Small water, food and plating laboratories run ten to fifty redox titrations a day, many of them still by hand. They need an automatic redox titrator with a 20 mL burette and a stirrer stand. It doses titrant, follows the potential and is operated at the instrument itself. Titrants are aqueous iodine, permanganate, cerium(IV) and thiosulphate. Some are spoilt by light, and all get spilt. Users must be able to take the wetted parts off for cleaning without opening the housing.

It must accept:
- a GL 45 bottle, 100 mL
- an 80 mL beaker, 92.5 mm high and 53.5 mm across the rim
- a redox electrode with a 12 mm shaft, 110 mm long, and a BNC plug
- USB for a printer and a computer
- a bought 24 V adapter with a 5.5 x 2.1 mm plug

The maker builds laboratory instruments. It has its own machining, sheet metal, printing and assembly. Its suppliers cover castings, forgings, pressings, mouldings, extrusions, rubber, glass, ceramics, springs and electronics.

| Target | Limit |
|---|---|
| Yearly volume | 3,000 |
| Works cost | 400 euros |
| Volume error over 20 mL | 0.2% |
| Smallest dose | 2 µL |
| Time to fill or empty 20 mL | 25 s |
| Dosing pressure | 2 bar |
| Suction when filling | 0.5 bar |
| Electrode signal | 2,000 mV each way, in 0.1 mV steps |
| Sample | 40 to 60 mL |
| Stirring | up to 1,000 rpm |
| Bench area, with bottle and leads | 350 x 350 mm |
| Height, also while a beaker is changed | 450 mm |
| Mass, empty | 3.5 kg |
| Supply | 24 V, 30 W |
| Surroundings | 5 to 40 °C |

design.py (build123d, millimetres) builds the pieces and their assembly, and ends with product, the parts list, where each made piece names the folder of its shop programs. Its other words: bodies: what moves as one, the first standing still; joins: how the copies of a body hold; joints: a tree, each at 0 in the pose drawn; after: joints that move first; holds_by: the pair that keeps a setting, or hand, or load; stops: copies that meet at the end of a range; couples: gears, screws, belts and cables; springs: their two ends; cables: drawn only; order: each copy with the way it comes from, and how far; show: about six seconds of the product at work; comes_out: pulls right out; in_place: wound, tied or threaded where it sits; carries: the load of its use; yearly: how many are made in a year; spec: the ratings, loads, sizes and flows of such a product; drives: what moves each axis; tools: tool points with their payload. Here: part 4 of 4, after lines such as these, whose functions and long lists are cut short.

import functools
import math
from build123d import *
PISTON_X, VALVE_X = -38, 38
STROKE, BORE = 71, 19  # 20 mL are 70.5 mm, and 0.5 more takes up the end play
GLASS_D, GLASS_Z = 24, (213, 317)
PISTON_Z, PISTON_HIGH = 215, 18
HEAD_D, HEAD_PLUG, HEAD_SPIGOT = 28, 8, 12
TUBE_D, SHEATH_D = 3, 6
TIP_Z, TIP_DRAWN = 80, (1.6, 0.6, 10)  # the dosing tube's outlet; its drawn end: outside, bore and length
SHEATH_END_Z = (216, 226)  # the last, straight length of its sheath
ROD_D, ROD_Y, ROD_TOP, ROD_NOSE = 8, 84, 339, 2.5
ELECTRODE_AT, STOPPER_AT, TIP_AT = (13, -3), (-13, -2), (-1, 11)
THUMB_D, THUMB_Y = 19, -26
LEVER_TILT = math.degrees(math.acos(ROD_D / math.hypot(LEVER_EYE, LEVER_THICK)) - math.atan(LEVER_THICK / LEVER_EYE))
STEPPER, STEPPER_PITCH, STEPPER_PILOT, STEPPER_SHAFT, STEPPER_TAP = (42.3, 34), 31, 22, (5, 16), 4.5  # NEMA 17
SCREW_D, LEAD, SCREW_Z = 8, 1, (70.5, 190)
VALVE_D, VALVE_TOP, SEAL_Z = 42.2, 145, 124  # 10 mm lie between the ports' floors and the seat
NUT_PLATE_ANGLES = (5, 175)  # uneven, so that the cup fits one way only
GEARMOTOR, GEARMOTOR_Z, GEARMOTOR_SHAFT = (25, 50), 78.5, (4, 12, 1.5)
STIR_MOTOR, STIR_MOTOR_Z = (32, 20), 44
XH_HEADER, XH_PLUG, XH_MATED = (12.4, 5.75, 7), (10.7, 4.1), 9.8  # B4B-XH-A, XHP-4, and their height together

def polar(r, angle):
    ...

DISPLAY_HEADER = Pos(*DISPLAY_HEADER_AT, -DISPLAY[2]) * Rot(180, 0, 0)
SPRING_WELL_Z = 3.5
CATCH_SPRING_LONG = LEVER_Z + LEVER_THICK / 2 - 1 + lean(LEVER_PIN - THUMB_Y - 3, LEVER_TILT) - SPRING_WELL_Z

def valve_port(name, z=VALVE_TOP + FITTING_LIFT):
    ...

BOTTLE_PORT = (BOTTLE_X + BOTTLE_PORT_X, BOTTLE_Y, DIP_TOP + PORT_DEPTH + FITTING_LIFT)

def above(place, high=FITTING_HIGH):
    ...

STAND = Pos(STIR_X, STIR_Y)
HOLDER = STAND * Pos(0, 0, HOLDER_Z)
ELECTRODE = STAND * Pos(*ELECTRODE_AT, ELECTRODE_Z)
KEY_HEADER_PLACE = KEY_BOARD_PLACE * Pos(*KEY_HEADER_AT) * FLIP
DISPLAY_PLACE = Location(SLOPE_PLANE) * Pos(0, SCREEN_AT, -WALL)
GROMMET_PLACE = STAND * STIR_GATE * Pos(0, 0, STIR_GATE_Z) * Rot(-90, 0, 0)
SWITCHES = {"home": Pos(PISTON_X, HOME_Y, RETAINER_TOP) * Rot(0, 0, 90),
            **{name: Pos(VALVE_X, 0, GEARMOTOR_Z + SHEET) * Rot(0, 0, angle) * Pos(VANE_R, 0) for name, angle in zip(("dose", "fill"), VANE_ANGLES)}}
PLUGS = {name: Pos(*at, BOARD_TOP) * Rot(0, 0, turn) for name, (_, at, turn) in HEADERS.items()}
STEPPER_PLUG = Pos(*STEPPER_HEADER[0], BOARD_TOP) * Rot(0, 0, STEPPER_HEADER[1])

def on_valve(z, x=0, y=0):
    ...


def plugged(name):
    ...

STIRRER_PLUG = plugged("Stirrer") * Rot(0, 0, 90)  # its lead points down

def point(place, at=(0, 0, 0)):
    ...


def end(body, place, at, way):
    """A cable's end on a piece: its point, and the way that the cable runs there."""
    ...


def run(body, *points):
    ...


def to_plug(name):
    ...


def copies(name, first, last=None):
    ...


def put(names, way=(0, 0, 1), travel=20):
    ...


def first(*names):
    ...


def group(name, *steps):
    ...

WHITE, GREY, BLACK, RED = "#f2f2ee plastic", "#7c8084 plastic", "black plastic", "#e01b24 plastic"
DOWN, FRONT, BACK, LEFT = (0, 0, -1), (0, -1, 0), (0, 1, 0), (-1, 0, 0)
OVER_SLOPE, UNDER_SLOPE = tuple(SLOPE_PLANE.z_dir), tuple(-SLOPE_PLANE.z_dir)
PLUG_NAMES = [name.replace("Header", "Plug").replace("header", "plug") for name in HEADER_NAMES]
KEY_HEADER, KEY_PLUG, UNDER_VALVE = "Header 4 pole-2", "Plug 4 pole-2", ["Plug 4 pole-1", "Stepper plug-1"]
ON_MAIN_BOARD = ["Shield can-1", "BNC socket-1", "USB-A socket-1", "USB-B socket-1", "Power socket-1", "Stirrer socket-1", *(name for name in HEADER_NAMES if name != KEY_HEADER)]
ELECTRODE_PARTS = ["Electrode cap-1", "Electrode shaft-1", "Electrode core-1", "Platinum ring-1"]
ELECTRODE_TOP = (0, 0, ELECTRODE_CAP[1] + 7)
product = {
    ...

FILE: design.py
    "couples": [{"follows": "lead screw", "drive": "piston", "ratio": -360 / LEAD, "between": ["Lead screw-1", "Drive nut-1"]}],
    "springs": [{"copy": "Catch spring-1", "from": ["head", point(HOLDER, (0, ROD_Y + THUMB_Y, SPRING_WELL_Z))], "to": ["catch", point(HOLDER, (0, ROD_Y + THUMB_Y, SPRING_WELL_Z + CATCH_SPRING_LONG))]}],
    "drives": [
        # 0.15 N m running and 0.25 at a crawl, through a greased 1 mm lead at 20% efficiency; 14,100 full steps to 20 mL.
        # The screw locks itself, so the motor rests without current. After a fill, the first 0.5 mm goes back to the bottle and takes up the end play.
        {"joint": "piston", "by": ["Stepper stator-1", "Stepper rotor-1"], "rated": 180, "peak": 300, "speed": STROKE / 20},
        # The valve asks 0.26 N m: 0.14 at the seat, 0.10 at the thrust washer and 0.02 at the O-ring, at a friction of 0.1.
        {"joint": "valve", "by": ["Valve gearmotor-1", "Valve gearmotor shaft-1"], "rated": 0.4, "peak": 0.8, "speed": 90},
        {"joint": "stirrer", "by": ["Stirrer motor-1", "Stirrer rotor-1"], "rated": 0.005, "peak": 0.012, "speed": 7200},
    ],
    "tools": [{"on": "Piston-1", "at": [PISTON_X, 0, PISTON_Z + PISTON_HIGH], "payload_kg": 12},  # 120 N of thrust
              {"on": "Dosing tip-1", "at": point(STAND, (*TIP_AT, TIP_Z)), "payload_kg": 0.05}],
    # Rails, all on the main board:
    #   24 V 1.25 A from the external adapter, by the power socket, a fuse and a polarity diode: the four motor bridges and the converter.
    #   5 V 1 A from the step-down converter: display, USB-A, optical switches, electrode amplifier.
    #   3.3 V 0.15 A from the regulator: controller, memory, 16-bit converter, key board.
    # Stepper: two bridges, limited to 1 A, by the XH header. Valve gearmotor: one bridge, 0.5 A, by header "valve".
    # Stirrer motor: one bridge, 0.5 A, by the mini-DIN socket. The optical switches go to controller inputs by "home", "dose" and "fill".
    # Electrode: BNC socket to the shielded amplifier. Display: header "display". Power key and lamp: header "key".
    # There are no brakes and no emergency button: the power key halts the drives, and the power plug cuts them.
    "cables": [
        # the arch of the dosing tube, bore 1.5, which is one piece with Dosing tube end-1 and Dosing tip-1
        {"d": SHEATH_D, "finish": RED, "through": [["frame", list(above(valve_port("tip"))), [0, 0, 1]], *run("frame", (38, -9, 205), (42, -9, 260), (52, -10, 300)),
                                                   *run("head", (72, -11, 331), (92, -12, 340), (111, -14, 334), (128, -15, 317), (141, -15, 288), (147.5, -15, 255)),
                                                   end("head", STAND, (*TIP_AT, SHEATH_END_Z[1]), DOWN)]},
        # electrode lead
        {"d": 3, "finish": "black rubber", "through": [end("head", ELECTRODE, ELECTRODE_TOP, (0, 0, 1)), *run("head", (162, -24, 262), (157, -4, 282), (148, 33, 285), (141, 66, 265), (136, 83, 230)),
                                                       *run("frame", (135, 88, 120), (134, 90, 35), (114, 92, 4), (96, 72, 2), (83, 49, 2), (70, 43, 2), (58, 53, 2), (43, 82, 2), (18, 106, 2), (-10, 138, 2),
                                                            (-36, 150, 14), (-50, 135, 29)),
                                                       end("frame", plugged("BNC"), (0, 0, 38), DOWN)]},
        # stirrer lead
        {"d": 3.4, "finish": "black rubber", "through": [end("frame", STAND, (0, STIR_MOTOR[0] / 2, STIR_MOTOR_Z - 16), BACK), ["frame", point(STAND, (0, 42, 22))], ["frame", point(STAND, (-5, 68, 13))],
                                                         end("frame", GROMMET_PLACE, (0, 0, -5), (0, 0, 1)), end("frame", GROMMET_PLACE, (0, 0, 9), (0, 0, 1)),
                                                         *run("frame", (108, 80, 5), (97, 62, 2), (85, 43, 2), (70, 37, 2), (56, 47, 2), (45, 68, 2), (31, 82, 2)),
                                                         end("frame", STIRRER_PLUG, (18, 0, 11), LEFT)]},
        # stepper, four cores
        {"d": 2.6, "finish": "black plastic", "through": [["frame", [PISTON_X, STEPPER[0] / 2, 44], [0, 1, 0]], *run("frame", (-26, 34, 47), (-2, 30, 52), (12, 13.5, 50)), end("frame", STEPPER_PLUG, (0, 0, XH_MATED), DOWN)]},
        # valve gearmotor, two cores
        {"d": 2, "finish": "red plastic", "through": [end("frame", on_valve(42) * Rot(0, 0, 23), (GEARMOTOR[0] / 2 - 0.3, 0, 0), (1, 0, 0)), *run("frame", (62, 10.5, 42)), to_plug("valve")]},
        # optical switches, three cores each
        {"d": 2, "finish": "grey plastic", "through": [end("frame", SWITCHES["home"], (4, 3, 6), BACK), *run("frame", (-51, 26, 97), (-53, 29, 80), (-50.5, 29.5, 50)), to_plug("home")]},
        {"d": 2, "finish": "grey plastic", "through": [end("frame", SWITCHES["dose"], (4, -3, 6), FRONT), *run("frame", (34, 26, 85), (36, 34, 73), (35, 34, 50)), to_plug("dose")]},
        {"d": 2, "finish": "grey plastic", "through": [end("frame", SWITCHES["fill"], (4, -3, 6), FRONT), *run("frame", (63, 5, 85), (70, 3, 73), (68.5, 3, 50)), to_plug("fill")]},
        # The console's leads have a plug at each end and a loop on the base plate, so that it lifts 90 mm while it is plugged in.
        # display, a flat cable of ten cores
        {"d": 1.2, "finish": "grey plastic", "through": [end("frame", DISPLAY_PLACE * DISPLAY_HEADER, (0, 0, 8), (0, 0, 1)),
                                                         *run("frame", (6, -59, 46), (4, -66, 37), (0, -85, 33), (-2, -106, 31), (-3, -111, 29), (-3, -113, 24.5), (-3, -111, 20), (-3, -106, 18), (-3, -98, 18),
                                                              (-3, -60, 18), (-3, -42, 18), (-3, -30, 18), (-2, -22, 25), (2, -16, 38), (7, -4, 46), (8, 6, 43)), to_plug("display")]},
        # key board: a pair for the key and a pair for the lamp
        *[{"d": 1.8, "finish": "grey plastic", "through": [end("frame", KEY_HEADER_PLACE, (2 * side, 0, 8), (0, 0, 1)),
                                                           *run("frame", *((x + 2 * side, y, z + side * lift) for x, y, z, lift in (
                                                               (14, -114, 24, 0.5), (25, -110, 20, 1), (41, -112, 19, 1), (50, -101, 19, 1), (43, -89, 19, 1), (30, -83, 19, 1), (17, -73, 19, 1),
                                                               (6, -62, 20, 0), (4, -50, 20, 0), (4, -40, 20, 0), (4, -30, 20, 0), (5, -22, 26, 0), (7, -18, 38, 0), (13, -13, 45, 0), (19, -9.5, 41, 0)))),
                                                           end("frame", PLUGS["key"], (2 * side, 0, 8), DOWN)]} for side in (-1, 1)],
    ],
    "order": [
        first("Base plate-1"), put(copies("Board standoff", 1, 4), DOWN), put(copies("Foot", 1, 4), DOWN), put("Lead clip-1"),
        group("main board", first("Main board-1"), put(ON_MAIN_BOARD)),
        put("@main board"), put(copies("Board screw", 1, 4)),
        group("socket panel", first("Socket panel-1"), put(copies("Clinch nut", 1, 2), travel=5)),
        put("@socket panel", BACK, 40), put(copies("Base screw, thread lock", 1, 2), DOWN),

        group("spindle", first("Lead screw-1"), put(["Bearing inner ring-2", "Bearing outer ring-2"], DOWN, 30), put(["Bearing inner ring-1", "Bearing outer ring-1"], DOWN, 30), put("E-clip-1", LEFT)),
        group("retainer", first("Bearing retainer-1"), put("Clinch nut-3", DOWN), put("Optical switch-1"), put("Switch screw-1")),
        group("frame", first("Drive frame-1"), put(copies("Drive stud", 1, 4), travel=45)),
        group("stepper", first("Stepper stator-1", "Stepper rotor-1"), put("Coupling-1"), put("Set screw, thread lock-1", FRONT)),
        group("piston drive", first("Bearing housing-1"), put("@spindle", travel=40), put("@retainer", travel=110), put(copies("Guide rod", 1, 2)), put(copies("Guide rod screw, thread lock", 1, 2), DOWN, 50),
              put("@frame", DOWN), put("@stepper", DOWN, 70), put(copies("Stepper screw, thread lock", 1, 4)), put("Set screw, thread lock-2", FRONT, 25),
              put("Drive nut-1", travel=105), put("Push rod-1", travel=90), put("Carriage-1", travel=135), put(copies("Carriage screw, thread lock", 1, 2))),
        # Each drive stands on its studs, and one nut that is only run on keeps it there until its cap has lined it up
        put("@piston drive"), put("Flange nut-1", DOWN),

        group("valve drive", first("Valve bracket-1"), put(copies("Drive stud", 5, 6), travel=15), put(copies("Clinch nut", 4, 5), DOWN, 30), put(copies("Valve post", 1, 2)), put(copies("Post screw, thread lock", 1, 2), DOWN),
              put(["Valve gearmotor-1", "Valve gearmotor shaft-1"], DOWN, 85), put(copies("Motor screw, thread lock", 1, 2)), put(copies("Optical switch", 2, 3)), put(copies("Switch screw", 2, 3)),
              put("Valve dog-1", travel=30), put("Drain tube-1", travel=115)),
        put("@valve drive", travel=30), put("Flange nut-5", DOWN),
        # The two leads for the console are laid in their clip, and their free ends lie in front
        {"put": UNDER_VALVE, "path": [[0, 0, 12], [-14, 0, 0], [0, 0, 170]]}, put([name for name in PLUG_NAMES if name not in (KEY_PLUG, *UNDER_VALVE)], travel=180),

        group("towers", first("Tower shell-1"), put(copies("Insert", 1, 4), DOWN)),
        put("@towers", travel=220), put(copies("Shell screw", 1, 4), DOWN),
        group("key board", first("Key board-1"), put(["Key switch-1", "Key button-1"], FRONT), put(KEY_HEADER, BACK)),
        group("display bracket", first("Display bracket-1"), put("Display pad-1", OVER_SLOPE)),
        group("console", first("Console shell-1"), put(copies("Insert", 5, 8), DOWN), put("Display-1", DOWN, 80), put("@display bracket", DOWN, 60),
              put(copies("Display screw", 1, 2), DOWN, 45), put("@key board", DOWN, 30), put("Light pipe-1", FRONT), put(["Name film-1", "Key film-1"], FRONT), put("Front film-1", OVER_SLOPE),
              put(KEY_PLUG, BACK), put("Plug 10 pole-2", UNDER_SLOPE)),
        put("@console", travel=90), put(copies("Shell screw", 5, 8), DOWN),

        group("burette cap", first("Burette cap-1"), put("Rod wiper-1")),
        put(copies("Cap gasket", 1, 2), travel=40), put("@burette cap", travel=40), put(copies("Guide rod screw, thread lock", 3, 4), travel=35), put("Valve cap-1", travel=110), put(copies("Valve cap screw, thread lock", 1, 2), travel=45),
        put(copies("Flange nut", 2, 4) + ["Flange nut-6"], DOWN),  # now all six are tightened
        put("Cylinder foot-1", travel=25), put("Foot O-ring-1", travel=25),
        group("piston", first("Piston core-1"), put("Piston O-ring-1"), put("Piston-1")),
        put("@piston"), put("Glass cylinder-1", travel=30), put("Gland O-ring-1", travel=110), put("Cylinder gland-1", travel=110), put(copies("Gland screw", 1, 2), travel=110),
        group("cylinder head", first("Cylinder head-1"), put("Burette O-ring-1", DOWN)),
        put("@cylinder head"), put("Light guard-1", travel=120), put("Ring nut-1", travel=140),
        group("valve head", first("Valve head-1"), *(put(f"Valve nut plate-{k + 1}", (*polar(1, angle), 0), 25) for k, angle in enumerate(NUT_PLATE_ANGLES))),
        group("valve", first("Valve cup-1"), put("Spindle O-ring-1", travel=30), put("Thrust washer-1", travel=30), put("Valve spring-1", travel=30), put("Valve spindle-1", travel=40), put("Valve disc-1"),
              put("@valve head"), put(copies("Valve screw", 1, 4), DOWN, 40)),
        put("@valve", travel=50), put("Ring nut-2", travel=90),
        group("bottle", first("Titrant bottle-1"), put("Bottle seal-1"), put("Bottle head-1"), put("Bottle cap-1", travel=30), put("Dip tube-1", travel=105)),
        put("@bottle"), put(copies("Red fitting", 1, 2) + copies("Blue fitting", 1, 2) + ["Green fitting-1"]),
        # The tubes are threaded through their fittings and flared on the bench, and go in with them
        {"put": ["Burette tube-1"], "in_place": "threaded"}, {"put": ["Suction tube-1"], "in_place": "threaded"}, put("Drying tube-1"), put("Drying tube cap-1"),

        group("magnet rotor", first("Magnet carrier-1"), put(copies("Drive magnet", 1, 2), DOWN), put("Magnet bridge-1", DOWN)),
        group("stirrer drive", first("Stirrer bracket-1"), put(copies("Clinch nut", 6, 7), travel=45), put(["Stirrer motor-1", "Stirrer rotor-1"], DOWN, 55), put(copies("Motor screw, thread lock", 3, 4)), put("@magnet rotor")),
        group("stirrer housing", first("Stirrer housing-1"), put(copies("Insert", 9, 12), DOWN), put("Grommet-1", DOWN)),
        group("stirrer", first("Stirrer plate-1"), put("@stirrer drive"), put(copies("Bracket screw, thread lock", 1, 2), DOWN), put("@stirrer housing", travel=70), put(copies("Shell screw", 9, 12), DOWN),
              put("Stand rod-1", travel=45), put("Rod screw-1", DOWN), put("Stop clip-1", BACK), put(copies("Stirrer foot", 1, 4), DOWN)),
        put("@stirrer"), put("Beaker-1"), put("Stir bar-1", travel=100),
        group("head", first("Titration head-1"), put("Catch spring-1"), put("Catch lever-1"), put("Catch pin-1", LEFT, 25), put(["Electrode adapter-1", "Stopper-1", "Tip holder-1"])),
        put("@head", travel=240), put(ELECTRODE_PARTS, travel=90), {"put": ["Dosing tube end-1", "Dosing tip-1"], "in_place": "threaded"}, put(["BNC plug-1", "Stirrer plug-1"], BACK),
    ],
    "show": [
        {"move": {"catch": LEVER_TILT}, "seconds": 0.2}, {"move": {"head lift": 90}, "seconds": 0.7}, {"move": {"head lift": 0}, "seconds": 0.7}, {"move": {"catch": 0}, "seconds": 0.2},
        {"move": {"piston": STROKE, "stirrer": 2160}, "seconds": 2.2, "steady": True}, {"move": {"valve": -90, "stirrer": 2520}, "seconds": 0.5},
        {"move": {"piston": 0, "stirrer": 3600}, "seconds": 1.3, "steady": True}, {"move": {"valve": 0}, "seconds": 0.5},
    ],
    "carries": [{"on": ["Stirrer housing-1"], "newtons": 2}],
    "spec": {
        "grams": 2800,
        "volts": 24, "watts": 30, "celsius": [5, 40],
        "flows": [
            # filling, from the bottle to the cylinder; dosing, from the cylinder into the dosing tube, and out of that tube's tip
            {"of": "water", "bar": 0.5, "in": [*BOTTLE_PORT[:2], 8], "out": [PISTON_X, 0, GLASS_Z[1] - HEAD_PLUG + 1], "open": {"valve": -90}, "shut": {"valve": 0}, "bore": 1.3},
            {"of": "water", "bar": 2, "in": [PISTON_X, 0, GLASS_Z[1] - HEAD_PLUG + 1], "out": list(valve_port("tip", VALVE_TOP)), "open": {"valve": 0}, "shut": {"valve": -90}, "bore": 1.3},
            {"of": "water", "bar": 2, "in": point(STAND, (*TIP_AT, SHEATH_END_Z[1] - 1)), "out": point(STAND, (*TIP_AT, TIP_Z + 1)), "bore": TIP_DRAWN[1]},
        ],
    },
}
